**Kick-off: pipe lateral rehabilitation robot system**

Drain contractors reline private house drains, then have to reopen side inlets and remove roots, stubs and failed liner. The pipes are too small to enter, and the access is often a cellar. They need a milling robot for these pipes, with its cable-drum trolley, control cabinet and operating console. We plan 40 systems a year.

**In the pipe**
- Work in lined DN 100, which leaves a 94 mm bore, up to DN 200, and cut at the wall all the way round.
- Work at least 25 m from the access point.
- Advance the cutter at least 40 mm while the robot keeps its place.
- Press the cutter sideways with at least 40 N.
- Deliver 360 W at the cutter for three minutes from cold, and 100 W without pause.
- Hold position against 500 N along the pipe.
- Flush chips away at the robot with water at 200 bar. The van's pump hose has an M22 x 1.5 coupling.
- Show the operator the work.

**Above ground**
- Two people bring everything except the loose robot in on the trolley, through an 800 mm doorway and up house stairs with risers up to 190 mm.
- Closed for transport, at most 1,050 mm long and 1,250 mm high. The whole system weighs at most 125 kg.
- Run from one 230 V outlet at 700 W.
- Outdoor use, in rain and dirty water.
- The emergency stop cuts cutter and motion at once, must not release the robot's hold, and leaves the operator a picture.

**How we build**
We are a small machine and sheet-metal shop. Special tooling is limited to what our own toolroom can make, and two fitters assemble every system, so pieces should locate each other without large jigs.

**Design reasoning**

**Ninety millimetres to work in**

The 94 mm bore rules the robot. I give it a largest diameter of 90 mm, which leaves 2 mm all round. At the other end, the DN 200 wall lies 100 mm from the axis, so the tool must fold out square to the pipe and reach past that. I put the cutter's tips 103 mm from the swivel axis. Pressing with 40 N there takes 4.1 N m, so I rate both swivel and rotation at 5 N m, or 48 N at the tips.

The robot comes to about 770 mm long. As one stiff body, 90 mm across in a 150 mm pipe, it would need a bend radius of 1.2 m: (R + 75)² = (R + 15)² + 385². So I split it into coupling, rear clamp and front body, joined by two flexible hoses. The hoses seal, steer and pass on the push. A 3 mm steel rope in each carries the pull.

For holding, I compare spreading feet with air bladders. A foot would have to travel 55 mm out of a body of 45 mm radius, which means folding links in grit. A bladder has no joints. Each is a 1.2 mm natural rubber tube under a gathered sleeve of aramid cords that bears the 1.5 bar. In DN 200 the sleeve should lie on the wall in a band 30 mm wide: π x 200 x 30 x 0.15 = 2.8 kN. With friction of 0.3, that holds 850 N per clamp.

**Cutting power without a big compressor**

An air motor giving 360 W would need well over a kilowatt at the compressor, and I have 700 W in all. A brushless motor turns the cutter directly: 0.23 N m at 15,000 rpm is 361 W. Its stator sits in a ribbed aluminium housing, the only cooling. I estimate 0.4 W/K, so at 65 °C in 20 °C air it sheds 18 W. At about 85% efficiency, 100 W continuous makes 17.6 W in the motor alone, which leaves almost nothing for the heat of seal and bearings; full power has to live off the heat capacity. The converter folds the current back when the stator reaches 65 °C.

**Feed, rotation, swivel**

*Feed.* A cylinder would creep under load, so I use a Tr8 x 1.5 screw, which locks itself. At 30% efficiency, 150 N takes 0.12 N m and the 220 N peak 0.18 N m; the gearmotor gives 0.2 N m. The screw moves a hard-chromed 75 mm tube through 45 mm. At full feed, 50 N across the tips acts 213 mm ahead of the front guide band, and the bands are 38 mm apart, so they carry 330 and 280 N. A plain tube would leave the rear band, because the body's floor limits its length. Three tails therefore pass through slots in the floor and keep it guided.

*Rotation.* A 17-tooth pinion drives a 67-tooth gear. The 7 N m peak takes 1.8 N m before losses from a 2 N m gearhead. Two thin-section bearings, 9 mm apart, carry the head. Fifty newtons at the tips, 162 mm ahead, loads the front one with about 950 N, against static ratings around 3 kN. A slip ring makes the rotation endless.

*Swivel.* A motor across the fork does not fit, so a 16 mm gearmotor lies in the hollow shaft. Three spur gears take its drive out to a worm in one cheek and a 26-tooth wheel. At 45% efficiency the 7 N m peak takes 0.6 N m of the gearhead's 0.9. The worm's 5.7° lead and the gearhead act as the brake. Because such a drive cannot be pushed back, the wheel sits on a greased cone under a disc spring and slips near 10 N m, so a pull on the cable folds the tool in and spares the teeth.

The camera rides on the motor housing and reaches 45 mm from the axis. In narrow pipes the tool swings up to 35° away from it, so the cutter meets the wall first. At 18° the tips already reach the 94 mm bore.

**Water, leads and air**

One 22 mm cable carries power, data, video, air, water and an aramid rope. In the coupling, a stainless jet body holds a servo-driven selector. Its split acetal ring is pressed by the water onto the ports that it covers. I let two 0.4 mm bleed holes empty the hose when the gun is let go, so that couplings open without pressure.

Everything that moves with the feed is one jacketed harness, and its coil in the rear clamp takes up the stroke. At the drum I keep water and electricity apart: a rotary union on the near side, a slip ring with two air channels on the far side.

**Thirty-three metres up the stairs**

Two layers of cable on a narrower drum would trap the lower turns. One layer of 21 turns at 253 mm radius holds 33 m, and sets the 600 mm flanges and the trolley's width. The cabinet sits ahead of the drum, over the wheels, and the console on top, at standing height, with a 19-inch monitor in its lid.

A welded tube frame would need a large jig. Instead, two 5 mm aluminium side plates, laser-cut, set the places of the 25 mm stainless tubes that screw in between them. On the frame, welding is left to small groups: the tubes' plugs and sleeves, the undercarriage, the cable guide and the bar that holds the cable down.

Three-wheel stars take the steps. With 110 kg on one wheel per side, each carries 540 N, 48 mm outside its bracket. That gives 33 MPa in the 20 mm axle, or 66 MPa at double load.

**Making and assembling forty**

Flat pieces are laser-cut. Large plates get a 0.3 mm router chamfer, small pieces are tumbled, and console sheets are brushed before folding. Most of the robot's bodies are turned from aluminium, so most of their features lie on diameters or are drilled. Most gears are hobbed and hardened. Only the two bladders need moulds, which are simple turned ones. I buy motors, bearings, slip rings, union, valves, enclosure, monitor and controls.

The drum is built on its own and goes between the plates with the tubes, followed by wheels, console and cabinet. In the robot, the spindle is built in its cap, then the housing goes into the fork, and the head into the feed tube. Ropes and leads are fixed while the rear clamp is still open; then the hoses are clamped and the coupling is closed. Two screws free the front camera for service.

**Verdicts**

- 94 mm bore: met, with 90 mm outside. DN 200: to be tested, since the 103 mm reach passes the wall by only 3 mm and the head may sag in its soft bladder.
- 25 m: met by cable length, 33 m on the drum. The robot is pushed in by hand and the rear jets only help, so the push is to be tested.
- 40 mm advance: met, 45 mm.
- 40 N sideways: the drives give 48 N; to be tested, since the soft front bladder may let the body tilt.
- 360 W and 100 W: not shown. Seal and bearing drag takes from the 361 W and adds heat; it has to be worked out and the fins enlarged to suit, then to be tested for heat.
- 500 N hold: 850 N per clamp by calculation; to be tested on a greasy wall.
- Water at 200 bar, M22 x 1.5: the coupling fits; the pressure parts are to be proof-tested. Hose and coupling take 45 bar at 30 l/min, so 200 bar at the pump leaves about 145 at the jets; whether that will do has to be asked of the buyer.
- Picture of the work: missed in narrow pipes, elsewhere to be tested. The front camera has lamps and a wiper, but in narrow pipes the cutter stands between it and the cut. A second, smaller camera must look past the cutter's side; its room in the 94 mm bore and its way through both slip rings, whose video channels are all taken, have to be worked out.
- Doorway: met, 709 mm of 800 over gun and handles.
- Length and height: met, about 940 of 1,050 and 1,125 of 1,250 mm with the lid shut.
- Mass: met, 110 kg of 125.
- Stairs: to be tested, also for the pull that two people must give. To land on a 190 mm step from against the riser, 125 mm wheels must sit √(190² + 62.5²) = 200 mm apart; on star arms of 117 mm they sit 203 mm apart. With 160 mm wheels on arms of 100 mm, a wheel would swing up only 173 mm, and the tyre would have to be pulled over the last 17 mm. Those wheels would need arms of 119 mm, and would then strike the low frame tube.
- 700 W: missed with everything running. With the spindle motor at 85% efficiency, spindle, compressor, monitor, recorder and axis motors take about 580 W. The cable's 2.5 mm² leads lose 3 x 9² x 0.23 = 56 W more, and supplies at 90% make that 707 W, before controls and converter. The PLC must hold the compressor back at full spindle power; the rest is to be tested.
- Rain and dirty water: to be tested. A plain IEC C14 in the cabinet's door would let rain in to the live pins, so the mains inlet has a locking watertight plug and a sealing lid, and the switch above it is sealed too, both to IP65. Robot, cable ways and tray have their seals and drains, but the cabinet's door still needs a seal, and monitor, joysticks, knobs and emergency stop button a rainproof type.
- Emergency stop: to be tested. It cuts the power to cutter and axes. Without a brake the spindle would run on, so the contactor that drops its supply also has two break contacts, which lay a 3.3 ohm resistor each across the spindle motor's leads. At 15,000 rpm rotor and cutter hold about 30 J, and the motor gives 361 / (√3 x 9) = 23 V. With 0.8 ohm in leads and windings, the brake starts at 2 x 23² / 4.1 = 260 W and brings the speed down to a twentieth in about 0.7 s. The stopping time, and whether the jolt loosens the screwed-on cutter, have to be tested. The bladders stay filled and the rear camera stays on; the front picture goes.

Some weak spots stay open. With 50 N across the cutter, I estimate 115 N of drag in the feed, which leaves little of its 150 N for thrust; if cutting trials need more, the gearmotor must grow. The stiff front body and head, taken as a cylinder 171 mm long and 89 mm across, need a sweep of about 0.7 m radius in a 94 mm bore, before the camera is counted, so tight bends in the smallest pipe are out unless the front gets shorter; the buyer has yet to say which bends occur. The robot has no holder on the trolley.

Open points, which the model that follows does not show yet:

- Second camera: no system is released without it.
- Compressor hold-back, the spindle motor's larger fins and the missing rain protection.

design.py (build123d, millimetres) builds the pieces and their assembly, and ends with product, the parts list, where each made piece names the folder of its shop programs. Its other words: bodies: what moves as one, the first standing still; joins: how the copies of a body hold; joints: a tree, each at 0 in the pose drawn; stops: copies that meet at the end of a range; loops: pins that close a linkage; couples: gears, screws, belts and cables; springs: their two ends; cables: drawn only; order: each copy with the way it comes from, and how far; show: about six seconds of the product at work; yearly: how many are made in a year; spec: the ratings, loads, sizes and flows of such a product; drives: what moves each axis; tools: tool points with their payload; tolerances: datums, sizes and fits that matter, by piece. Part 1 of 7:

FILE: design.py
"""Pipe lateral rehabilitation robot system: milling robot, drum trolley, cabinet and console."""

import math
from collections import namedtuple
from functools import cache

from build123d import *


# ---------------------------------------------------------------- modelling aids
UP, DOWN = (0, 0, 1), (0, 0, -1)
LOW = (Align.CENTER, Align.CENTER, Align.MIN)
PITCH = {2: 0.4, 2.5: 0.45, 3: 0.5, 4: 0.7, 5: 0.8, 6: 1, 8: 1.25}
CLEAR = {2: 2.4, 2.5: 2.9, 3: 3.4, 4: 4.5, 5: 5.5, 6: 6.6, 8: 9}
SINK = 2.24  # ISO 10642 head, in diameters
K_FACTOR = 0.38
EDGE_BREAK = 0.3  # on the cut edges of plates and folded pieces that are too large to tumble
Bore = namedtuple("Bore", "at way d depth kind through pitch sink", defaults=("plain", True, 0, 0))


def sin(a):
    return math.sin(math.radians(a))


def cos(a):
    return math.cos(math.radians(a))


def polar(r, a, z=0):
    return (r * cos(a), r * sin(a), z)


def around(count, first=0):
    return [first + 360 * k / count for k in range(count)]


def tapped(at, way, d, depth, through=False, pitch=0):
    return Bore(at, way, d, depth, "tapped", through, pitch or PITCH[d])


def passing(at, way, d, depth, sunk=False):
    """Clearance hole for a screw of size d."""
    return Bore(at, way, CLEAR[d], depth, sink=SINK * d if sunk else 0)


def o_ring_seat(at, way):
    """Squeezes an O-ring 4 x 1 by 20% round a port."""
    return Bore(at, way, 6, 0.8, "flat", False)


def pilot_depth(b):
    """How deep the tap drill goes in a blind tapped hole."""
    return b.depth + 2 * b.pitch


def outline(points, plane=Plane.XY):
    """A face through corners (u, v) or (u, v, radius)."""
    face = Face(Wire.make_polygon([p[:2] for p in points]))
    for p in points:
        if len(p) > 2:
            face = face.fillet_2d(p[2], [face.vertices().sort_by_distance((*p[:2], 0))[0]])
    return plane * (face if face.normal_at().Z > 0 else -face)


def half_section(points):
    """The face to revolve about Z, through (r, z); (r, z, radius) is reached by an arc, counter-clockwise if positive."""
    edges = []
    for a, b in zip(points, points[1:] + points[:1]):
        p, q = Vector(a[0], 0, a[1]), Vector(b[0], 0, b[1])
        if len(b) > 2:
            rise = math.copysign(abs(b[2]) - math.sqrt(max(b[2] ** 2 - (q - p).length ** 2 / 4, 0)), b[2])
            edges.append(Edge.make_three_point_arc(p, (p + q) / 2 + Vector(q.Z - p.Z, 0, p.X - q.X).normalized() * rise, q))
        else:
            edges.append(Edge.make_line(p, q))
    return Face(Wire(edges))


def sleeve(bore, outside, z0, z1, edge=0):
    """Section of a plain ring or, with no bore, a pin; edge chamfers its outside."""
    r = outside / 2
    rim = [(r - edge, z0), (r, z0 + edge), (r, z1 - edge), (r - edge, z1)] if edge else [(r, z0), (r, z1)]
    return [(bore / 2, z0), *rim, (bore / 2, z1)]


def groove(r, depth, z, width):
    """Four corners of a groove in a wall that is run through toward -z."""
    return [(r, z + width), (r + depth, z + width), (r + depth, z), (r, z)]


def drill(bores):
    """Cuts the holes in the part that is being built."""
    for b in bores:
        r = b.d / 2
        wall = [(b.sink / 2, -1), (b.sink / 2, 0), (r, b.sink / 2 - r)] if b.sink else [(r, -1 if b.through else 0)]
        wall.append((r, b.depth + (0.3 if b.through else 0)))
        if b.kind == "tapped" and not b.through:
            wall += [(r - b.pitch / 2, b.depth), (r - b.pitch / 2, pilot_depth(b))]
        point = 0 if b.through or "flat" in b.kind else wall[-1][0] / math.tan(math.radians(59))
        tool = Solid.revolve(half_section([(0, wall[0][1]), *wall, (0, wall[-1][1] + point)]), 360, Axis.Z)
        add(Plane(b.at, z_dir=b.way) * tool, mode=Mode.SUBTRACT)


def block(x0, x1, y0, y1, z0, z1, mode=Mode.ADD, corner=0):
    """A box between the given faces, with its upright corners rounded."""
    r = (corner,) if corner else ()
    extrude(outline([(x0, y0, *r), (x1, y0, *r), (x1, y1, *r), (x0, y1, *r)], Plane.XY.offset(z0)), z1 - z0, dir=UP, mode=mode)


def boss(at, way, d, length, mode=Mode.ADD):
    add(Solid.make_cylinder(d / 2, length, Plane(at, z_dir=way)), mode=mode)


def arc_slot(r, middle, half, width, z0, z1):
    """Cuts a slot that runs round the z axis, half degrees to each side of its middle."""
    with BuildSketch(Plane.XY.offset(z0), mode=Mode.PRIVATE) as s:
        SlotArc(Edge.make_circle(r, start_angle=middle - half, end_angle=middle + half), width)
    extrude(s.sketch, z1 - z0, dir=UP, mode=Mode.SUBTRACT)


def hexagon(flats, z0, z1, mode=Mode.ADD):
    extrude(outline([polar(flats / 2 / cos(30), a)[:2] for a in around(6)], Plane.XY.offset(z0)), z1 - z0, dir=UP, mode=mode)


def leg(plane, points, thickness, mode=Mode.ADD):
    extrude(outline(points, plane), thickness, dir=plane.z_dir, mode=mode)


def bend(edge, x0, x1, angle, t):
    """Adds a bend of inside radius t along the x of the plane edge, whose y points off the sheet, and gives the next leg's plane."""
    hinge = Axis(edge.origin + edge.z_dir * (2 * t if angle > 0 else -t), edge.x_dir * math.copysign(1, angle))
    end = Face(Wire.make_polygon([edge.from_local_coords(p) for p in ((x0, 0, 0), (x1, 0, 0), (x1, 0, t), (x0, 0, t))]))
    revolve(end, hinge, abs(angle))
    return next_leg(edge, angle, t)


def deburred(cut, *seats):
    """A laser-cut piece with its edges broken, but for the given seats: plates on the router, folded pieces by hand, with an abrasive brush on the flat blank."""
    faces, c = {}, EDGE_BREAK
    for face in cut.faces():
        for edge in face.edges():
            faces.setdefault(edge, []).append(face)
    with BuildPart() as p:
        add(cut)
        burrs = []
        for edge in [e for e in faces if len(faces[e]) == 2 and e.length > 3 and all(abs(e.length - math.pi * b.d) > 0.01 for b in seats)]:
            u, v = [face.normal_at(edge @ 0) * c for face in faces[edge]]
            if abs(u.dot(v)) < 1e-3:
                corner = Face(Wire.make_polygon([edge @ 0 + q for q in (v - u * 2, u + v, u - v * 2)]))
                burrs.append(Solid.sweep(corner, Wire([edge])))
        add(burrs, mode=Mode.SUBTRACT)
    return p.part


def next_leg(edge, angle, t):
    centre = 2 * t if angle > 0 else -t
    return Plane(edge.location * Pos(0, 0, centre) * Rot(angle, 0, 0) * Pos(0, 0, -centre))


def edge_at(plane, x, y, turn=0):
    return Plane(plane.location * Pos(x, y) * Rot(0, 0, turn))


def teeth(module, count, backlash, shift=0):
    """Involute gear outline of 20 degrees, with a tooth on +x; shifted teeth are cut back by half their shift."""
    pitch = module * count / 2
    base, root, tip = pitch * cos(20), pitch - (1.25 - shift) * module, pitch + (1 + shift / 2) * module
    involute = lambda r: math.degrees(math.tan(a := math.acos(min(base / r, 1))) - a)
    half = lambda r: 90 / count + math.degrees((shift * module * sin(20) / cos(20) - backlash / 2) / pitch) + involute(pitch) - involute(r)
    low = max(base, root + shift * module / 4)
    radii, edges = (low, (low + tip) / 2, tip), []
    for a in around(count):
        rising, falling = [polar(r, a - half(r)) for r in radii], [polar(r, a + half(r)) for r in radii[::-1]]
        edges += [Edge.make_three_point_arc(*rising), Edge.make_three_point_arc(rising[-1], polar(tip, a), falling[0]), Edge.make_three_point_arc(*falling)]
        edges.append(Edge.make_three_point_arc(polar(root, a + half(low)), polar(root, a + 180 / count), polar(root, a + 360 / count - half(low))))
        if low > root:
            edges += [Edge.make_line(polar(root, a - half(low)), rising[0]), Edge.make_line(falling[-1], polar(root, a + half(low)))]
    return Face(Wire(edges))


def meshed(turn, driver, follower, toward):
    """The angle of a gear that meshes with one standing at turn; toward points from that one to it."""
    return toward + 180 + 180 / follower - (turn - toward) * driver / follower


def at(point, way=UP, x=None):
    return Plane(point, x_dir=x, z_dir=way).location


def seat(b, lift=0):
    """Where the head of a screw lies that goes into bore b through a piece that is lift thick."""
    return at(Vector(b.at) - Vector(b.way) * lift, -Vector(b.way))


def turned(points):
    with BuildPart() as p:
        revolve(half_section(points), Axis.Z)
    return p.part


# ---------------------------------------------------------------- trolley: x along it, y across, z up
INNER, PLATE_T, PLATE_H = 305, 5, 992
OUTER = INNER + PLATE_T
DRUM_Z = 350
TUBE_D, TUBE_WALL, PLUG_L = 25, 1.5, 18
FRONT_TUBE, LOW_TUBE, TOP_TUBE = (485, 336), (257, 109), (110, 650)
CROSS_TUBES = [FRONT_TUBE, LOW_TUBE, TOP_TUBE, (-62, 37), (175, 958)]
SHELF_Z, DESK_Z, SEAT_BOLT_Y, SEAT_SLEEVE_D, SEAT_SLEEVE_L = 474, 963, 120, 10, 28
SEAT_TUBES = [(361, SHELF_Z), (485, SHELF_Z), (242, DESK_Z), (392, DESK_Z)]
GUIDE_BOLTS, FASCIA_BOLTS, SPARE_HOLE = [(-74, 133), (-37, 133)], [(402, 438), (402, 367)], (482, 408)
HANDLE_SPAN, HANDLE_H, GRIP_AT, GRIP_TILT = 120, 42, (414, 882), -42
GRIP_BOLTS = [(GRIP_AT[0] + s * HANDLE_SPAN / 2 * cos(GRIP_TILT), GRIP_AT[1] + s * HANDLE_SPAN / 2 * sin(GRIP_TILT)) for s in (-1, 1)]
PLATE_EDGE = [(-93, 0, 25), (24, 0, 20), (24, 80, 20), (305, 80, 25), (305, 305, 165), (517, 305, 25), (517, 875, 40), (577, 960, 20), (577, PLATE_H, 15)]
PLATE_BACK = [(155, PLATE_H), (-16, 562), (-93, 60)]  # one long arc
WINDOW_BACK, WINDOW_ARCH, WINDOW_TOP = [(190, 785), (107, 538), (35, 184)], [(205, 184), (256, 302), (329, 366)], (329, 832)
MOUNT_PILOT, MOUNT_PCD = 60, 76

AXLE_AT, AXLE_D, STAR_R, STAR_T = (465, 121), 20, 117, 4
WHEEL_D, WHEEL_W, WHEEL_Y, WHEEL_PIN_D, WHEEL_PIN_L = 125, 40, 270, 15, 54
STAR_IN, STAR_OUT = WHEEL_Y - WHEEL_PIN_L / 2, WHEEL_Y + WHEEL_PIN_L / 2
AXLE_HALF, STAR_SEAT = STAR_OUT + STAR_T + 0.5, 25
BRACKET_Y, BRACKET_T = 220, 4
BRACKET_HOLES = [(457, 277, 60), (452, 197, 70), (402, 246, 32), (380, 202, 42), (336, 178, 32), (305, 125, 56), (385, 130, 68), (449, 149, 12)]

FLANGE_D, FLANGE_T, FLANGE_Y = 600, 4, 240
FLANGE_HOLE, FLANGE_HOLE_R, ROD_D, ROD_R, ROD_COUNT = 125, 160, 10, 237, 12
HUB_BOLT_R, HUB_Y = 64, FLANGE_Y + FLANGE_T
CABLE_D, CABLE_TURNS, SPLITTER_ROD = 22, 21, 12
COIL_R = ROD_R + ROD_D / 2 + CABLE_D / 2
MOUNT_TOP, PORT_Z, PORT_ANGLE = INNER - HUB_Y, 37, 157.5
STEM_D, STEM_BORE, STEM_SEAT, STEM_NOSE, STEM_SEALS, STEM_FLATS, UNION_L = 14, 6, 58, (-8, 2), (28, 44), (12, 14), 54  # the way of the water
HUB_BORE, RING_STEM_D, RING_STEM_BORE, RING_STEM_END, DRUM_RING_L, LEAD_ROOM_D, GLAND_Z = 19.5, 18, 15, 37, 110, 48, 47.5  # the way of leads and air
DRAG_RING, DRAG_T = (60, 88), 3  # felt friction brake
BAR_D, BAR_HALF, BAR_ANGLE, ARM_Y, ARM_T, SPRING_Y = 20, FLANGE_Y - 6, 45, 36, 4, -130
BAR_AT = ((COIL_R + CABLE_D / 2 + BAR_D / 2) * cos(BAR_ANGLE), DRUM_Z + (COIL_R + CABLE_D / 2 + BAR_D / 2) * sin(BAR_ANGLE))
ARM_L = math.dist(TOP_TUBE, BAR_AT)
ARM_ANGLE = math.degrees(math.atan2(BAR_AT[1] - TOP_TUBE[1], BAR_AT[0] - TOP_TUBE[0]))
EYE_ANGLE, SPRING_D, SPRING_WIRE, SPRING_FREE = -90, 12, 1.2, 80
SPRING_FROM = Vector(TOP_TUBE[0] + 21 * cos(EYE_ANGLE), SPRING_Y, TOP_TUBE[1] + 21 * sin(EYE_ANGLE))
SPRING_TO = Vector(BAR_AT[0] - 17 * cos(ARM_ANGLE), SPRING_Y, BAR_AT[1] - 17 * sin(ARM_ANGLE))
SPRING_L = (SPRING_TO - SPRING_FROM).length
GUIDE_T, GUIDE_LIP, GUIDE_ROD_D, FAIRLEAD_Y, FAIRLEAD_W = 3, 16, 16, -170, 50
GUIDE_EDGE = [(-298, 127), (-279, 44), (-20, 113), (-20, 148)]
GUIDE_HOLES = [(-242, 92, 50), (-180, 106, 40), (-128, 116, 30)]
GUIDE_RODS = [(-282, 112), (-270, 60)]
GUIDE_SPAN = math.dist(*GUIDE_RODS)
FASCIA_X, FASCIA_Z, FASCIA_T, BARB_AT, BOND_AT = 515, (355, 485), 2, (280, 456), (291, 477)  # the screw above the barb takes the site's bonding lead
HOLDER_X, HOLDER_W, HOLDER_T, HOOK_Z, HOOK_W, SHELF_W, HOOK_REACH = 309, 50, 2, 866, 24, 39, 42
HOLDER_BOLTS = [(HOLDER_X - 12, 895), (HOLDER_X + 12, 912)]  # behind the gun
GUN_Y, OUTLET, INLET, OUTLET_ANGLE, INLET_ANGLE, TRIGGER_AT, CATCH_PEG = -335, (228, 902), (399, 780), 170, -52, (274, 848), (320, 790)

# ---------------------------------------------------------------- cabinet and console
CAB_X, CAB_D, CAB_W, CAB_H, CAB_T, DOOR_D = 328, 210, 600, 380, 1.5, 18
CAB_Z = SHELF_Z + TUBE_D / 2
CAB_FRONT, DOOR_X, CAB_TOP = CAB_X + CAB_D - DOOR_D - 2, CAB_X + CAB_D, CAB_Z + CAB_H
DOOR_PIN = (DOOR_X - 7, CAB_W / 2 - 10)
CONVERTER_BOLTS = [(y, z) for y in (-98, 75) for z in (537, 820)]
FILTER_BOLTS, LOCK_AT, MAINS_AT = [(155, 539), (155, 638)], (-242, 676), (221, 565)
SWITCH_AT, INLET_BOLTS = (221, 625), [(-9.5, -12), (9.5, 12)]  # the inlet's screws, from its middle
CAB_HANDLE = (425, 250)
PLUG_BOX, PLUG_BOX_BOLTS, COMPRESSOR_BOLTS = (400, 490, -140, 76, 58), [(445, -120), (445, 56)], [(410, -250), (410, -170)]
PLUG_BOX_SOCKETS, CAB_WAYS, WAY_SIZES, BOX_GASKET_T = (-70, -30, 10), [(440, 180), (440, 230)], (32, 16), 2
PLUG_BOX_Z, PLUG_BOX_ROOM = CAB_TOP + 0.8 * BOX_GASKET_T, (PLUG_BOX[0] + 6, PLUG_BOX[1] - 10, PLUG_BOX[2] + 30, PLUG_BOX[3] - 30)
BACK_X, BACK_T, RAIL_Z = CAB_X + 12, 2.5, 780  # mounting plate and all that it carries
BACK_BOLTS = [(y, z) for y in (-255, 255) for z in (CAB_Z + 35, CAB_TOP - 35)]
RAIL_BOLTS, PLATE_EARTH, DOOR_EARTH, BOX_EARTH = [(-245, RAIL_Z), (245, RAIL_Z)], (225, 550), (205, 520), (480, 255)
RESISTORS_AT = [(30, 550), (30, 585)]  # the spindle's brake, on the mounting plate
RESISTOR_BOLTS = [(y + s * 45, z) for y, z in RESISTORS_AT for s in (-1, 1)]
LOCK_GRIP, CAM_L, CAM_T, CLIP_Z = DOOR_X - CAB_FRONT + CAB_T, 46, 2.5, (675, 700, 725, 750)  # the lock's cam, and clips on both sides of the hinge
LOOP_AT, LOOP_R, LOOP_PITCH = (492, 252), 30, 14  # the service loop of each lead between its two clips

SHEET = 2
TRAY_X, TRAY_Z, TRAY_HALF, TRAY_BACK, TRAY_LIP = (162, 574), DESK_Z + TUBE_D / 2, 300, 1110, 995
HINGE_AT, HINGE_Y, LID_OPEN = (156, 1096), 258, 107
LID_TOP, LID_BACK, LID_FRONT, LID_HALF = 26, 6, 366, (293, 230)  # from the hinge, with the lid shut
LID_FRONT_BEND, LID_SIDE_BEND, LID_SKIRT, LATCH_Z = 66, 57, 130, 987
MONITOR_PIVOT, MONITOR_TILT, MONITOR_SWING, MONITOR_W, MONITOR_H, MONITOR_HALF, MONITOR_TOP = (338, -1), 2.5, 22.6, 444, 330, 208, 30
MONITOR_BACK = (14.5, 23)  # its rim and its middle, from the pivot; the monitor lies flat enough in the shut lid to clear the joysticks
STAY_Y, STAY_RISE, STAY_LOW_X, STAY_HIGH_X, STAY_ROD_L, STAY_TUBE_L = 250, (12, 25), 216, 250, 177, 160
PANEL_Z, PANEL_X, PANEL_HALF, PANEL_SLOPE, PANEL_RUN = 1035, (170, 388), 296, 13, 182
STAY_LOW_Z, STAY_HIGH_Z = PANEL_Z + STAY_RISE[0], LID_TOP - SHEET - STAY_RISE[1]
STAY_LOW = Vector(STAY_LOW_X, STAY_Y, STAY_LOW_Z)
STAY_HIGH = Vector(HINGE_AT[0] + STAY_HIGH_X * cos(LID_OPEN) - STAY_HIGH_Z * sin(LID_OPEN), STAY_Y, HINGE_AT[1] + STAY_HIGH_X * sin(LID_OPEN) + STAY_HIGH_Z * cos(LID_OPEN))
STAY_L = (STAY_HIGH - STAY_LOW).length
STAY_SPAN, STAY_OFFSET = 60, (0, -16)  # the screws of the low and the high foot, along and beside the stay
BEAM_X, BEAM_Y, BEAM_T, BEAM_BOLTS = (174, 370), 266, 3, [(STAY_LOW_X, STAY_Y), (350, STAY_Y)]  # under the low foot
POSTS = [(x, y) for x in (200, 365) for y in (-275, 275)]
POST_L = PANEL_Z - TRAY_Z - 2 * SHEET
JOYSTICKS, KNOBS, STOP_AT = [(-190, 57), (190, 57)], [(s * y, v) for s in (-1, 1) for y, v in ((155, 82), (150, 127))], (-138, 28)  # across and down the slope
KEYBOARD, KEYBOARD_BOLTS = (218, 18, 128), [(-90, 73), (90, 73)]
TRAY_WAY, RECORDER_WAY, MONITOR_WAYS, LANYARD_AT = (320, -32), (435, 0), [(215, -58), (215, 80)], (300, -235)
RECORDER, RECORDER_BOLTS = (410, 513, 172, 20), [(460, -150), (460, 150)]
RECORDER_GLAND, DRAIN_D, DRAINS = (20, 16), 8, [(x, y) for x in (180, 556) for y in (-285, 285)]  # rain leaves the tray at its corners, clear of recorder and cabinet

# ---------------------------------------------------------------- robot: z along the pipe from the swivel axis, x up
BLADDER_D, BLADDER_T, KNIT_T, RIBS, CORE_D, RING_D = 90, 1.2, 0.4, 32, 82, 89
LIP_L, HEM_T, LIP_GRIP, BEAD_W, BEAD_H = 6, 0.8, 85.4, 3.5, 1.5  # lip and hem are squeezed 15% and the bead lies in a groove
BEAD_BORE = CORE_D - 2 * BEAD_H - 0.6
AXIS_Z = BLADDER_D / 2
HEAD_AT, CLAMP_AT, COUPLING_AT = (362, -631, -2), (-21, -601, -7), (-207, -565, -21)  # x, y and heading on the floor
FEED, SWIVEL, SWIVEL_NOW = 45, (-35, 90), 29  # in bores under 130 the tool swings away from the camera, so that the cutter meets the wall first
TUBE_FRONT, FRONT_BLADDER, REAR_BLADDER_L, CAP_DEPTH = -49.5, (-135, -65), 62, 13
FLOOR, BODY_END, BODY_FRONT = (-142, -132), FRONT_BLADDER[0] - CAP_DEPTH, FRONT_BLADDER[1] + CAP_DEPTH
CORE_HALF, CORE_BORE, WEB = REAR_BLADDER_L / 2 + CAP_DEPTH, 74, (-22, -17)
GEAR_CAP_L, GEAR_CAP_ROOM, GEAR_ROOM_D, CLAMP_CAP_L, FLOOR_WAY = 21, 5, 76, 16, 24
HOSE_D, HOSE_BORE, HOSE_WAIST, HOSE_SQUEEZE, SPIGOT_L, BARBS, WAY_D = 40, 28, 31, 0.9, 14, (4, 9), 20
ROPE_D, ROPE_X, ROPE_HOLE, TERMINAL_D, TERMINAL_L, TERMINAL_TAP = 3, -6.8, 4.3, 6, 24, 11  # a steel pull rope in each flexible section
ROPE_WEB, JET_WEB, ROPE_ROOM_D, WINDOW_X, WINDOW_D = 5, 1, 21, 3.25, 13  # the webs that hold the ropes' ends, with a window for the leads
YOKE_T, YOKE_R, YOKE_END, YOKE_SPAN, YOKE_PLAY, YOKE_BUSH_BORE = 3, 16, 10, 67.6, 0.2, 12.2
HALF_R, HALF_GAP, HALF_BOLT = (30, 25), 0.5, (24, 5.5)
COUPLING_D, JET_L, SLEEVE_L, SLEEVE_BORE, SLEEVE_FLOOR, JET_BOLT_R, REAR_JET_R, REAR_EYE_R = 76, 24, 64, 60, 10, 33.5, 34, 24.5
JET_ANGLES, FRONT_JET, FRONT_JET_SLANT, REAR_JET_ANGLES, JET_BOLT_ANGLES = (90, 180, 270), 60, 40, (120, 240), (-32, -8, 16, 135, 225)
REAR_WAY_SLANT, REAR_WAY_D, REAR_SPOT_D, REAR_SPOT_DEPTH = 24, 3.3, 4, 2.5  # the rear jets' ways through the jet body
SELECTOR_D, SELECTOR_BORE, SELECTOR_FRONT, SELECTOR_TEETH, SELECTOR_SHUT, JET_PORT_Z, INLET_Z = 24, 14, -4, 52, 210, -12, -20  # the jets' valve
NOSE_SEAL_Z, VALVE_RING_Z, VALVE_RING_T, VALVE_TAB = -7.8, (-16.5, -8.5), 1.5, (3.6, 2)
STUB_R, STUB_ANGLE, SERVO_ANGLE, SERVO_SPAN, SERVO_SPACER_L, SOCKET_D, SOCKET_T = 23, 205, 80, 28, 8, 30, 12  # inside the coupling

MODULE, BACKLASH, GEAR_W, PINION_TEETH, ROTATION_TEETH, IDLER_TEETH, FEED_TEETH = 0.6, 0.04, 6, 17, 67, 39, 27
DRIVE_R, SERVO_R = MODULE * (PINION_TEETH + ROTATION_TEETH) / 2, MODULE * (PINION_TEETH + SELECTOR_TEETH) / 2
SCREW_R, SCREW_ANGLE, SCREW_LEAD = 26.4, 198, 1.5
FEED_MOTOR_ANGLE = SCREW_ANGLE - math.degrees(math.acos((SCREW_R ** 2 + DRIVE_R ** 2 - (MODULE * FEED_TEETH) ** 2) / (2 * SCREW_R * DRIVE_R)))
SHAFT_D, SHAFT_FLAT = 4, 1.5  # gearmotor shafts with one flat
FEED_MOTOR_L, ROTATION_MOTOR_L, SWIVEL_MOTOR_L, FEED_MOTOR_Z = 53, 68, 58, FLOOR[0] + 4.5
FEED_TUBE_D, FEED_TUBE_BORE, TUBE_WALL_Z, BANDS, BAND_W, X_RING_Z, SCRAPER_D, SEAL_W = 75, 70, -72, (-68, -106), 6, -58, 78.5, 2.5
TUBE_END, TAIL_BORE, TAIL_GAP, TAIL_SLOT_W, TAIL_SLOT_HALF, GAP_LEAD_IN = -152.5, 71, 37, 3, 31, (0.6, 25)  # the feed tube's three tails; the lead-in's depth and half angle
PIN_D, PIN_L, PIN_R, PIN_ANGLES, POST_R, POST_ANGLES, LOCK_ANGLES = 8, 70, 28, (90, 270), 29, (45, 128, 232, 315), (67, 110, 250, 293)
MOTOR_PLATE, FEED_PLATE, HOME_AT, AIR_AT, CAGE_DOWEL_AT = (-83, -79), (-129, -121), (19, 62), (28, 240), polar(29, 112)[:2]
SLIP_RING_D, SLIP_RING_END, SENSOR_ANGLE, SENSOR_WAY = 22, -145, -50, (13.5, -7.5)
FLANGE_Z, SHAFT_END, SHAFT_BORE, SHAFT_TAIL, SHAFT_FLATS, BEARINGS_Z, GEAR_Z = (-49, -45.5), -116, 25, 29.9, 28.6, (-63, -72), -78
HEAD_D, NOSE, CHEEK_IN, CHEEK_POCKET, CHEEK_OUT, FORK_Z, CHAMBER_Z, SCOOP = 82, (10, 24, 20), 20.3, 23.4, 35.5, -26, -38.5, (20.5, 14)
CHEEK_EDGE = [(42, -36), (22, -16, 12), (22, 23, 22), (-27, 23, 22), (-27, -14, 12), (-42, -32)]
COVER_RISE, COVER_HALF, COVER_Z, COVER_SEAT, COVER_BOLTS = 1.2, 19, (-30, 22), 37.2, [(10.5, 16.5), (-10.5, 16.5), (7, -22), (-7, -22)]
COVER_GROOVE, GASKET_W, GASKET_T, GASKET_SEAT, PAD_D, PAD_T, PAD_SEAT = (33, 1.5, 0.8), 3, 1, 0.8, 8, 2, 1.6  # seals and the worm's thrust pads
WORM_MODULE, WORM_D, WORM_BORE, WORM_JOURNAL, WORM_Y, WORM_Z, WORM_END, WORM_FLOAT, WHEEL_TEETH, WHEEL_FACE = 1, 10, 12.5, 7, 28, (-7.5, 7), 8.5, 0.02, 26, 7
WORM_LEAD, WORM_X = math.pi * WORM_MODULE, -(WORM_D + WORM_MODULE * WHEEL_TEETH) / 2
WORM_REACH, WORM_TOWARD = math.hypot(WORM_X, WORM_Y), math.degrees(math.atan2(WORM_Y, WORM_X))
IDLER_R = MODULE * (PINION_TEETH + IDLER_TEETH) / 2
IDLER_TOWARD = WORM_TOWARD + math.degrees(math.acos(WORM_REACH / 2 / IDLER_R))
IDLER_AT, LEAD_Y, DOWEL_AT, STOP_PIN_X = polar(IDLER_R, IDLER_TOWARD)[:2], -29, polar(30, 305)[:2], 16
IDLER_SEAT, STOP_PIN_DEPTH = 2.5, 5  # the idler pin's hole ends within the hollow shaft's flange; the stop pin stands on the floor of its hole
CARRIER_BOLTS = [polar(31, a)[:2] for a in (38, 82, 165, 205, 240, 325)]
TRUNNION_D, TRUNNION_SEAT, TRUNNION_FLANGE, TRUNNION_END, TRUNNION_BOLT_R, TRUNNION_SEAL, BUSH_D, BUSH_RECESS = 18, 15, (21, 24.3), 25.5, 5.4, 18.7, 21, (21.4, 17.5)
CONE_D, CONE_ANGLE, CONE_END, DISC_SPRING, DISC_FITTED, CLUTCH_WASHER_D, CLUTCH_TOP = 19, 10, 31.2, (10.2, 20, 1.1), 1.2, 15, 34.9  # the swivel's slip clutch
TAIL_BEARING_Z, TAIL_SPRING_H = 5, 1.5
HOUSING_D, HOUSING_WAIST, HOUSING_FRONT, FLAT_Y, FLAT_END, SADDLE, STATOR_D, STATOR_Z, HOUSING_LEAD_Y = 50, 46, 50, 20, 26.5, (19.5, 20), 35, (12, 40), -11.5
FIN_SLOTS, FIN_W, FIN_FLOOR, FIN_START, CAP_BOLT_R = (-12, -6, 0, 6, 12), 3, 21.5, (20, 0), 20
CAMERA_X, CAMERA_Z, CAMERA_BOLTS, WIPER_AT = 32, (22, 40, 46), [(13, 31), (-13, 31)], (24, 7.5)
CUTTER_Z, CUTTER_D, CUTTER_TIP, TIP_T, TIP_COUNT, TIP_INNER = 72, 38, 103, 4, 6, 4.3
POINT_D, POINT_T, POINT_LEAD = 9.2, 2.5, 2.5  # the carbide point in the cutter's middle
BOARD_D, BOARD_T, BOARD_WAY, BOARD_BOLTS, SPACER_L = 70, 1.6, 14, [polar(30, a)[:2] for a in around(3, 90)], 6
PLUGS = {name: (*polar(28, a)[:2], a) for name, a in (("supply", 8), ("home", 58), ("feed", 132), ("rotation", 178), ("head", 270))}
HARNESS_D, HARNESS_COIL, HARNESS_ANGLE, HARNESS_Z = 7, 26, 305, 11


# ================================================================ trolley
def plate_holes(top):
    """The screw holes of a side plate, sunk from its top or its bottom face."""
    z, way = (PLATE_T, DOWN) if top else (0, UP)
    hub = [(MOUNT_PCD / 2 * cos(a), DRUM_Z + MOUNT_PCD / 2 * sin(a)) for a in around(8)]
    holder = [tapped((*p, z), way, 5, PLATE_T, True) for p in HOLDER_BOLTS if top]
    return [passing((*p, z), way, 6, PLATE_T, True) for p in CROSS_TUBES + SEAT_TUBES] + [passing((*p, z), way, 5, PLATE_T, True)
        for p in hub + GUIDE_BOLTS + FASCIA_BOLTS] + holder


def side_plate(top):
    with BuildPart() as p:
        with BuildSketch() as s:
            with BuildLine():
                Polyline(PLATE_BACK[-1], *[c[:2] for c in PLATE_EDGE], PLATE_BACK[0])
                ThreePointArc(*PLATE_BACK)
            make_face()
            with BuildLine():
                ThreePointArc(*WINDOW_BACK)
                Line(WINDOW_BACK[-1], WINDOW_ARCH[0])
                ThreePointArc(*WINDOW_ARCH)
                Polyline(WINDOW_ARCH[-1], WINDOW_TOP, WINDOW_BACK[0])
            make_face(mode=Mode.SUBTRACT)
            for x, z, r in PLATE_EDGE + [(*c, 22) for c in (PLATE_BACK[0], WINDOW_TOP, *WINDOW_BACK[::2], *WINDOW_ARCH[::2])]:
                fillet(s.vertices().sort_by_distance((x, z, 0))[0], r)
            with Locations((0, DRUM_Z)):
                Circle(MOUNT_PILOT / 2 + 0.15, mode=Mode.SUBTRACT)
            with Locations(*GRIP_BOLTS, SPARE_HOLE):
                Circle(CLEAR[6] / 2, mode=Mode.SUBTRACT)
        extrude(amount=PLATE_T)
        drill(plate_holes(top))
    return p.part


def make_near_side_plate():
    return side_plate(True)


def make_far_side_plate():
    return side_plate(False)


def make_cross_tube():
    with BuildPart() as p:
        Cylinder(TUBE_D / 2, 2 * INNER)
        Cylinder(TUBE_D / 2 - TUBE_WALL, 2 * INNER, mode=Mode.SUBTRACT)
    return p.part


SEAT_TUBE_HOLES = [Bore((0, TUBE_D / 2, z), (0, -1, 0), SEAT_SLEEVE_D + 0.1, TUBE_D) for z in (-SEAT_BOLT_Y, SEAT_BOLT_Y)]


def make_seat_tube():
    """Carries the cabinet or the console."""
    with BuildPart() as p:
        add(make_cross_tube())
        drill(SEAT_TUBE_HOLES)
    return p.part


def make_seat_sleeve():
    """Keeps a seat screw from crushing its tube."""
    return turned(sleeve(SEAT_SLEEVE_D - 2 * TUBE_WALL, SEAT_SLEEVE_D, -SEAT_SLEEVE_L / 2, SEAT_SLEEVE_L / 2))


TUBE_PLUG = sleeve(0, TUBE_D - 2 * TUBE_WALL - 0.1, -PLUG_L, 0, 1.5)  # chamfered for a weld that is dressed flush
TUBE_PLUG_HOLES = [tapped((0, 0, 0), DOWN, 6, PLUG_L, True)]


def drilled(section, holes):
    """A turned piece with its holes."""
    with BuildPart() as p:
        revolve(half_section(section), Axis.Z)
        drill(holes)
    return p.part


def make_tube_plug():
    return drilled(TUBE_PLUG, TUBE_PLUG_HOLES)


def belt(circles):
    """The face inside a belt round circles (x, y, r), given counter-clockwise."""
    spans = []
    for a, b in zip(circles, circles[1:] + circles[:1]):
        out = math.degrees(math.atan2(b[1] - a[1], b[0] - a[0]) - math.acos((a[2] - b[2]) / math.dist(a[:2], b[:2])))
        spans.append(out)
    point = lambda c, a: (c[0] + c[2] * cos(a), c[1] + c[2] * sin(a))
    edges = []
    for k, c in enumerate(circles):
        first, last = spans[k - 1], spans[k]
        edges += [Edge.make_three_point_arc(point(c, first), point(c, first + (last - first) % 360 / 2), point(c, last)),
                  Edge.make_line(point(c, last), point(circles[(k + 1) % len(circles)], last))]
    return Face(Wire(edges))


def make_axle_bracket():
    with BuildPart() as p:
        extrude(belt([(*FRONT_TUBE, 20), (*LOW_TUBE, 24), (459, 124, 38)]), BRACKET_T, dir=UP)
        for x, z, d in BRACKET_HOLES + [(*FRONT_TUBE, TUBE_D + 0.3), (*LOW_TUBE, TUBE_D + 0.3), (*AXLE_AT, AXLE_D + 0.3)]:
            boss((x, z, 0), UP, d, BRACKET_T, Mode.SUBTRACT)
    return p.part


def end_holes(half, d, depth):
    return [tapped((0, 0, half), DOWN, d, depth), tapped((0, 0, -half), UP, d, depth)]


AXLE_HOLES = end_holes(AXLE_HALF, 8, 18)


def make_axle():
    return drilled(sleeve(0, AXLE_D, -AXLE_HALF, AXLE_HALF), AXLE_HOLES)


STAR_ANGLES = around(3, 90)
STAR_HOLES = [passing(polar(STAR_R, a, STAR_T), DOWN, 5, STAR_T, True) for a in STAR_ANGLES]


def make_star_plate():
    with BuildPart() as p:
        with BuildSketch() as s:
            for a in STAR_ANGLES:
                add(belt([(0, 0, 23), (*polar(STAR_R, a)[:2], 11)]))
            fillet([v for v in s.vertices() if 24 < math.hypot(v.X, v.Y) < 40], 30)
            Circle(STAR_SEAT / 2 + 0.1, mode=Mode.SUBTRACT)
        extrude(amount=STAR_T)
        drill(STAR_HOLES)
    return p.part


HUB_START = BRACKET_Y + BRACKET_T + 0.3 - STAR_IN
STAR_HUB = [(AXLE_D / 2 + 0.05, HUB_START), (STAR_SEAT / 2 - 0.5, HUB_START), (STAR_SEAT / 2, HUB_START + 0.5), (STAR_SEAT / 2, 0), (14, 0), (14, WHEEL_PIN_L),
            (STAR_SEAT / 2, WHEEL_PIN_L),
            (STAR_SEAT / 2, WHEEL_PIN_L + STAR_T - 0.3), (STAR_SEAT / 2 - 0.5, WHEEL_PIN_L + STAR_T + 0.2), (AXLE_D / 2 + 0.05, WHEEL_PIN_L + STAR_T + 0.2)]


def make_star_hub():
    return turned(STAR_HUB)


WHEEL_PIN, WHEEL_PIN_HOLES = sleeve(0, WHEEL_PIN_D, -WHEEL_PIN_L / 2, WHEEL_PIN_L / 2, 0.5), end_holes(WHEEL_PIN_L / 2, 5, 13)


def make_wheel_pin():
    return drilled(WHEEL_PIN, WHEEL_PIN_HOLES)


AXLE_CAP, AXLE_CAP_HOLES = [(0, 0), (13, 0), (13, 5), (12, 6), (0, 6)], [passing((0, 0, 6), DOWN, 8, 6, True)]


def make_axle_cap():
    return drilled(AXLE_CAP, AXLE_CAP_HOLES)


def make_tyre():
    r, w = WHEEL_D / 2, WHEEL_W / 2
    wall = [(r - 28, 3 - w), (r - 22, -w), (r - 20, -w), (r - 19.5, 0.6 - w), (r - 19, -w), (r - 11, -w)]
    return turned([*wall, (r, 11 - w, 11), (r, -6), (r - 1.5, -5), (r, -4), (r, 4), (r - 1.5, 5), (r, 6), (r, w - 11), (r - 11, w, 11), *[(a, -z) for a, z in wall[-2::-1]]])


def make_wheel_rim():
    w, bore, rim = WHEEL_W / 2 - 2, WHEEL_PIN_D / 2 + 0.1, WHEEL_D / 2 - 28
    with BuildPart() as p:
        revolve(half_section([(bore, -26.5), (16, -26.5), (18, -w), (20, -4), (rim - 5, -4), (rim - 4, -w), (rim, -w), (rim, w), (rim - 4, w), (rim - 5, 4), (20, 4), (18, w), (16, 26.5), (bore, 26.5)]),
                Axis.Z)
        for a in around(6):
            leg(Plane.XY.offset(4 - w), [polar(17, a - 9)[:2], polar(rim - 2, a - 11)[:2], polar(rim - 2, a + 11)[:2], polar(17, a + 9)[:2]], 2 * w - 8)
    return p.part


# ---------------------------------------------------------------- drum
ROD_ANGLES, HUB_BOLT_ANGLES = around(ROD_COUNT), around(6, 15)


def make_drum_flange():
    with BuildPart() as p:
        with BuildSketch():
            Circle(FLANGE_D / 2)
            Circle(MOUNT_PILOT / 2, mode=Mode.SUBTRACT)
            with PolarLocations(FLANGE_HOLE_R, 6, 45):
                Circle(FLANGE_HOLE / 2, mode=Mode.SUBTRACT)
            with Locations(*[polar(ROD_R, a) for a in ROD_ANGLES], *[polar(HUB_BOLT_R, a) for a in HUB_BOLT_ANGLES]):
                Circle(CLEAR[5] / 2, mode=Mode.SUBTRACT)
        extrude(amount=FLANGE_T)
    return p.part


TIE_ROD_HOLES = end_holes(FLANGE_Y, 5, 13)


def make_tie_rod():
    return drilled(sleeve(0, ROD_D, -FLANGE_Y, FLANGE_Y), TIE_ROD_HOLES)


DRUM_HUB = [(HUB_BORE / 2, -FLANGE_T), (29.3, -FLANGE_T), (29.8, 0.5 - FLANGE_T), (29.8, 0), (72.5, 0), (73, 0.5), (73, 5), (72, 6), (48, 6), (48, 9), (15.5, 9), (15.5, 12),
            (12.5, 12), (12.5, 24.2), (11.7, 25), (HUB_BORE / 2, 25)]
SLIP_RING_BOLTS = [tapped(polar(24, a, -FLANGE_T), UP, 4, 8) for a in around(3, 45)]
HUB_BOLTS = [passing(polar(HUB_BOLT_R, a, 6), DOWN, 5, 6) for a in HUB_BOLT_ANGLES]
DRUM_HUB_HOLES = HUB_BOLTS + SLIP_RING_BOLTS


def make_drum_hub():
    """Hollow stub axle: the water stem goes through the near one, the slip ring's stem through the far one."""
    return drilled(DRUM_HUB, DRUM_HUB_HOLES)


MOUNT_R, MOUNT_FACE = 45, MOUNT_TOP + PLATE_T + 0.5
MOUNT_BOLTS = [tapped(polar(MOUNT_PCD / 2, a - PORT_ANGLE, MOUNT_TOP), DOWN, 5, 12) for a in around(8)]


def mount_section(inside):
    """Round the seat of a 6005 bearing; inside runs from the outer face toward it."""
    return [(24, 11.5), (MOUNT_R - 1, 11.5), (MOUNT_R, 12.5), (MOUNT_R, MOUNT_TOP), (MOUNT_PILOT / 2, MOUNT_TOP), (MOUNT_PILOT / 2, MOUNT_FACE - 0.5),
            (MOUNT_PILOT / 2 - 0.5, MOUNT_FACE), *inside, (17.5, 26), (17.5, 24), (23.49, 24), (23.49, 12)]


def spot_face(z, d, depth):
    """A flat for a sealing ring on a mount's round side."""
    return Bore((MOUNT_R, 0, z), (-1, 0, 0), d, depth, "flat", False)


STEM_R, STEM_HEAD = STEM_D / 2, MOUNT_FACE - 3
GALLERY = [(STEM_R + 0.03, PORT_Z + 6.5), (STEM_R + 0.83, PORT_Z + 4.5), (STEM_R + 0.83, PORT_Z - 4.5), (STEM_R + 0.03, PORT_Z - 6.5)]  # keeps the stem's O-ring off the port; flanks of 22 degrees lead it in and out
HUB_MOUNT = mount_section([(12, MOUNT_FACE), (12, STEM_HEAD), (CLEAR[8] / 2, STEM_HEAD), (CLEAR[8] / 2, STEM_SEAT), (STEM_R + 0.03, STEM_SEAT),
                           *GALLERY, (STEM_R + 0.03, 27), (STEM_R + 0.6, 26)])
PORT_FACE = spot_face(PORT_Z, 22, 1.5)  # with the thread, a port to ISO 9974-1
MOUNT_PORT = tapped((MOUNT_R - PORT_FACE.depth, 0, PORT_Z), (-1, 0, 0), 14, 15, pitch=1.5)
MOUNT_BLANK = tapped(polar(19, 140 - PORT_ANGLE, MOUNT_FACE), DOWN, 5, 7.5)
HUB_MOUNT_PORT = [PORT_FACE, MOUNT_PORT, Bore(MOUNT_PORT.at, MOUNT_PORT.way, 8, MOUNT_PORT.at[0] - 5)]


def make_hub_mount():
    return drilled(HUB_MOUNT, MOUNT_BOLTS + [MOUNT_BLANK] + HUB_MOUNT_PORT)


RING_STEM_R, CAP_BEAD_Z = RING_STEM_D / 2, -4
FAR_MOUNT = mount_section([(LEAD_ROOM_D / 2 + 0.5, MOUNT_FACE), (LEAD_ROOM_D / 2, MOUNT_FACE - 0.5), *groove(LEAD_ROOM_D / 2, 0.5, MOUNT_FACE + CAP_BEAD_Z - 2, 2),
                           (LEAD_ROOM_D / 2, RING_STEM_END), (RING_STEM_R + 0.03, RING_STEM_END), (RING_STEM_R + 0.03, 27), (RING_STEM_R + 0.6, 26)])
GLAND_FACE = spot_face(GLAND_Z, 26, 2)
GLAND_PORT, STEM_LOCK = tapped((MOUNT_R - GLAND_FACE.depth, 0, GLAND_Z), (-1, 0, 0), 20, 22, True, 1.5), tapped((-21, 0, 31.5), (1, 0, 0), 6, 13, True)
FAR_MOUNT_LOCK = [Bore((-MOUNT_R, *STEM_LOCK.at[1:]), STEM_LOCK.way, 7, MOUNT_R + STEM_LOCK.at[0], through=False), STEM_LOCK]


def make_far_hub_mount():
    """The slip ring's leads and tubes are joined to the cable in its open room, which a cap then shuts."""
    return drilled(FAR_MOUNT, MOUNT_BOLTS + [GLAND_FACE, GLAND_PORT] + FAR_MOUNT_LOCK)


def make_mount_cap():
    r = LEAD_ROOM_D / 2
    return turned([(0, 0), (r - 1.5, 0), (r - 1.5, -7), (r - 0.5, -7), (r + 0.4, CAP_BEAD_Z - 0.6), (r + 0.4, CAP_BEAD_Z - 0.3), (r, CAP_BEAD_Z), (r, 0), (r + 3, 0), (r + 3, 1.5), (0, 1.5)])


WATER_STEM = [(STEM_BORE / 2, STEM_NOSE[0]), (5.4, STEM_NOSE[0]), (6, STEM_NOSE[0] + 0.6), (6, STEM_NOSE[1]), (5.3, STEM_NOSE[1]), (5.3, STEM_NOSE[1] + 2.5), (STEM_R, STEM_NOSE[1] + 2.5),
              *groove(STEM_R, -1.15, STEM_SEALS[0], 2)[::-1], *groove(STEM_R, -1.5, PORT_Z - 5, 10)[::-1], *groove(STEM_R, -1.15, STEM_SEALS[1], 2)[::-1],
              (STEM_R, STEM_SEAT - 0.7), (STEM_R - 0.7, STEM_SEAT), (0, STEM_SEAT), (0, PORT_Z + 3), (STEM_BORE / 2, PORT_Z + 3)]
STEM_PORT, STEM_TAP = Bore((0, STEM_R - 1.5, PORT_Z), (0, -1, 0), 5.5, STEM_D - 3), tapped((0, 0, STEM_SEAT), DOWN, 8, 9)


def make_water_stem():
    """Screwed into the union's rotor on the bench, with a spanner on each, and then bolted fast in the near mount.

    The water enters between two equal seals, so it does not push the drum sideways.
    """
    with BuildPart() as p:
        revolve(half_section(WATER_STEM), Axis.Z)
        for s in (-1, 1):
            block(*sorted((s * STEM_FLATS[0] / 2, s * 8)), -8, 8, STEM_NOSE[1] + 2, STEM_FLATS[1], Mode.SUBTRACT)
        drill([STEM_PORT, STEM_TAP])
    return p.part


UNION_OUTLET = tapped((0, 0, -UNION_L), UP, 12, 12, pitch=1.5)  # the union is inside the drum


def make_water_union():
    with BuildPart() as p:
        revolve(half_section([(10.05, -4), (10.05, -30), (STEM_BORE / 2, -30), (STEM_BORE / 2, -UNION_L), (19, -UNION_L), (19, -8), (30, -8), (30, -4)]), Axis.Z)
        drill([passing((*b.at[:2], -8), UP, 4, 4) for b in SLIP_RING_BOLTS] + [UNION_OUTLET._replace(kind="flat")])
    return p.part

def make_union_rotor():
    """The stem's nose bottoms in it, on an O-ring 6 x 1.5."""
    floor, top = STEM_NOSE[0], STEM_NOSE[1] + 2
    with BuildPart() as p:
        boss((0, 0, -29.95), UP, 20, 25.45)
        hexagon(16, -4.5, top)
        drill([Bore((0, 0, top), DOWN, 12, top - floor, "flat", False), Bore((0, 0, floor), DOWN, 9.7, 1.15, "flat", False), Bore((0, 0, floor), DOWN, STEM_BORE, 22)])
    return p.part


def make_drag_ring():
    return turned(sleeve(*DRAG_RING, 0, DRAG_T))


def make_cable_coil():
    r, pitch = CABLE_D / 2, CABLE_D - 0.5
    waist, half = math.sqrt(r * r - pitch * pitch / 4), CABLE_TURNS * pitch / 2
    steps = [pitch * k - half for k in range(CABLE_TURNS + 1)]
    return turned([(COIL_R + waist, -half), *[(COIL_R + waist, z, r) for z in steps[1:]], (COIL_R - waist, half), *[(COIL_R - waist, z, r) for z in steps[-2::-1]]])


SPLITTER_LOCK, SPLITTER_PORT = tapped((ROD_R + 13, 0, 6), (-1, 0, 0), 5, 9, True), tapped((COIL_R - 70, 20, 26), (1, 0, 0), 12, 12, pitch=1.5)


def make_cable_splitter():
    """The potted inner end of the combination cable, where water, air and leads part; its eye is locked on a tie rod."""
    with BuildPart() as p:
        block(COIL_R - 70, ROD_R + 2, -35, 40, 0, 60, corner=8)
        block(ROD_R, ROD_R + 13, -12, 12, 0, 12, corner=3)
        boss((ROD_R + 0.1, 0, 0), UP, ROD_D + 0.2, 60, Mode.SUBTRACT)
        boss((ROD_R - 4, 22, FLANGE_Y - 1 - (CABLE_TURNS - 1) * (CABLE_D - 0.5) / 2), polar(1, 5.4), 16, 8)
        drill([SPLITTER_LOCK, SPLITTER_PORT])
    return p.part


def make_drum_slip_ring():
    """Inside the drum, on the far hub."""
    r, end = RING_STEM_R + 0.1, -DRUM_RING_L
    with BuildPart() as p:
        revolve(half_section([(r, -4), (r, end + 6), (0, end + 6), (0, end), (20, end), (20, -8), (30, -8), (30, -4)]), Axis.Z)
        drill([passing((*b.at[:2], -8), UP, 4, 4) for b in SLIP_RING_BOLTS])
    return p.part


def make_slip_ring_stem():
    """Slides into the far mount, where a set screw bears on its flat."""
    r, bore, end = RING_STEM_R, RING_STEM_BORE / 2, 6.1 - DRUM_RING_L
    with BuildPart() as p:
        revolve(half_section([(0, end), (r, end), (r, RING_STEM_END), (bore + 0.5, RING_STEM_END), (bore, RING_STEM_END - 0.5), (bore, -20), (0, -20)]), Axis.Z)
        block(-r, 0.5 - r, -r, r, 27, RING_STEM_END, Mode.SUBTRACT)
    return p.part


def make_retainer_arm():
    with BuildPart() as p:
        extrude(belt([(0, 0, 18), (ARM_L, 0, 7)]), ARM_T, dir=UP)
        boss((0, 0, 0), UP, TUBE_D + 0.4, ARM_T, Mode.SUBTRACT)
        boss((ARM_L, 0, 0), UP, BAR_D + 0.1, ARM_T, Mode.SUBTRACT)
    return p.part


ANCHOR_TAP = tapped((-BAR_D / 2, 0, -SPRING_Y), (1, 0, 0), 5, 9)


def make_retainer_bar():
    return drilled(sleeve(0, BAR_D, -BAR_HALF, BAR_HALF), [ANCHOR_TAP])


def make_spring_anchor():
    with BuildPart() as p:
        add(make_fitting(5, 7, 4, 0, 7))
        with Locations((0, 0, 7)):
            Sphere(SPRING_D / 2 - SPRING_WIRE - 0.1)
    return p.part


def make_retainer_spring():
    return turned(sleeve(SPRING_D - 2 * SPRING_WIRE, SPRING_D, 0, SPRING_L))


COLLAR_W, COLLAR_TAP = 16, tapped((20, 0, 0), (-1, 0, 0), 8, 20 - TUBE_D / 2 + 1, True)


def make_collar():
    """DIN 705."""
    return drilled(sleeve(TUBE_D + 0.04, 40, -COLLAR_W / 2, COLLAR_W / 2), [COLLAR_TAP])


def make_spring_collar():
    with BuildPart() as p:
        revolve(half_section(sleeve(TUBE_D, TUBE_D + 7, -5, 5)), Axis.Z)
        boss((TUBE_D / 2 + 1, 0, 0), (1, 0, 0), 4, 7.5)
    return p.part


# ---------------------------------------------------------------- cable guide, fascia, gun holder
def guide_arm(fold):
    a, b = GUIDE_EDGE[0], GUIDE_EDGE[-1]
    with BuildPart() as p:
        leg(Plane.XY, [a, (*GUIDE_EDGE[1], 4), (*GUIDE_EDGE[2], 4), b], GUIDE_T)
        for x, z, d in GUIDE_HOLES + [(*q, CLEAR[5]) for q in GUIDE_BOLTS]:
            boss((x, z, 0), UP, d, GUIDE_T, Mode.SUBTRACT)
        lip = bend(edge_at(Plane.XY, *a, math.degrees(math.atan2(b[1] - a[1], b[0] - a[0]))), 0, 190, fold, GUIDE_T)
        leg(lip, [(0, 0), (190, 0), (190, GUIDE_LIP, 4), (0, GUIDE_LIP, 4)], GUIDE_T)
    return p.part


def make_near_guide_arm():
    return guide_arm(-90)


def make_far_guide_arm():
    return guide_arm(90)


GUIDE_HALF = INNER - GUIDE_T


def make_guide_rod():
    return turned(sleeve(GUIDE_ROD_D - 2 * TUBE_WALL, GUIDE_ROD_D, -GUIDE_HALF, GUIDE_HALF))


FAIRLEAD, FAIRLEAD_R, FAIRLEAD_EYE, FAIRLEAD_LIP = (GUIDE_SPAN / 2 + 22, 13), 3, 28, 2
FAIRLEAD_RODS = [Bore((s * GUIDE_SPAN / 2, 0, FAIRLEAD_W / 2), DOWN, GUIDE_ROD_D + 0.5, FAIRLEAD_W) for s in (-1, 1)]
FAIRLEAD_BOLTS = [passing((s * (FAIRLEAD[0] - 8), FAIRLEAD[1], 0), (0, -1, 0), 5, FAIRLEAD[1]) for s in (-1, 1)]


def fairlead_slot(grow=0):
    r = FAIRLEAD_EYE / 2 + grow
    return [(-r, FAIRLEAD_W), (-r, -r, r - 0.1), (r, -r, r - 0.1), (r, FAIRLEAD_W)]


def make_fairlead_half():
    """Two, with their slots opposed, close round the guide rods and the cable, and lay it on the drum."""
    x, y = FAIRLEAD
    face = Plane.XZ.offset(-y)
    with BuildPart() as p:
        leg(Plane.XY.offset(-FAIRLEAD_W / 2), [(-x, 0), (x, 0), (x, y, FAIRLEAD_R), (-x, y, FAIRLEAD_R)], FAIRLEAD_W)
        leg(face, fairlead_slot(), y, Mode.SUBTRACT)
        loft([outline(fairlead_slot(FAIRLEAD_LIP), face), outline(fairlead_slot(), face.offset(FAIRLEAD_LIP))], mode=Mode.SUBTRACT)
        drill(FAIRLEAD_RODS + FAIRLEAD_BOLTS)
    return p.part


def make_fascia():
    t, half, (low, high) = FASCIA_T, INNER - 2 * FASCIA_T, FASCIA_Z
    face = Plane((FASCIA_X - t, 0, 0), x_dir=(0, 1, 0), z_dir=(1, 0, 0))
    with BuildPart() as p:
        leg(face, [(-half, low), (half, low), (half, high - 30), (half - t, high - 30), (half - t, high), (t - half, high), (t - half, high - 30), (-half, high - 30)], t)
        for s in (-1, 1):
            a, b = sorted((-s * low, -s * (high - 30)))
            leg(bend(edge_at(face, s * half, 0, -s * 90), a, b, -90, t), [(a, 0), (b, 0), (b, 120, 5), (a, 120, 5)], t)
            drill([passing((x, s * INNER, z), (0, -s, 0), 5, t) for x, z in FASCIA_BOLTS])
        boss((FASCIA_X, *BARB_AT), (-1, 0, 0), 10.4, t, Mode.SUBTRACT)
        drill([passing((FASCIA_X, *BOND_AT), (-1, 0, 0), 5, t)])
    return p.part


def make_gun_holder():
    """z points outward from the side plate."""
    t, w, top, foot = HOLDER_T, HOLDER_W / 2, PLATE_H - HOLDER_T, HOOK_Z + HOLDER_T
    x0, x1, x2 = -w, HOOK_W - w, SHELF_W - w
    with BuildPart() as p:
        leg(Plane.XY, [(x0, foot), (x2, foot), (x2, foot + 8), (w, foot + 20), (w, top, 3), (-w, top, 3)], t)
        with BuildSketch():
            with Locations((0, PLATE_H - 34)):
                SlotOverall(38, 18, rotation=90)
        extrude(amount=t, mode=Mode.SUBTRACT)
        hook = bend(edge_at(Plane.XY, 0, foot, 180), -x2, -x0, 90, t)
        leg(hook, [(-x2, 0), (-x0, 0), (-x0, HOOK_REACH - 6), (-x1, HOOK_REACH - 6), (-x1, 27, 2), (-x2, 27, 2)], t)
        leg(bend(edge_at(hook, 0, HOOK_REACH - 6), -x1, -x0, 90, t), [(-x1, 0), (-x0, 0), (-x0, 7, 2), (-x1, 7, 2)], t)
        drill(HOLDER_HOLES)
    return p.part
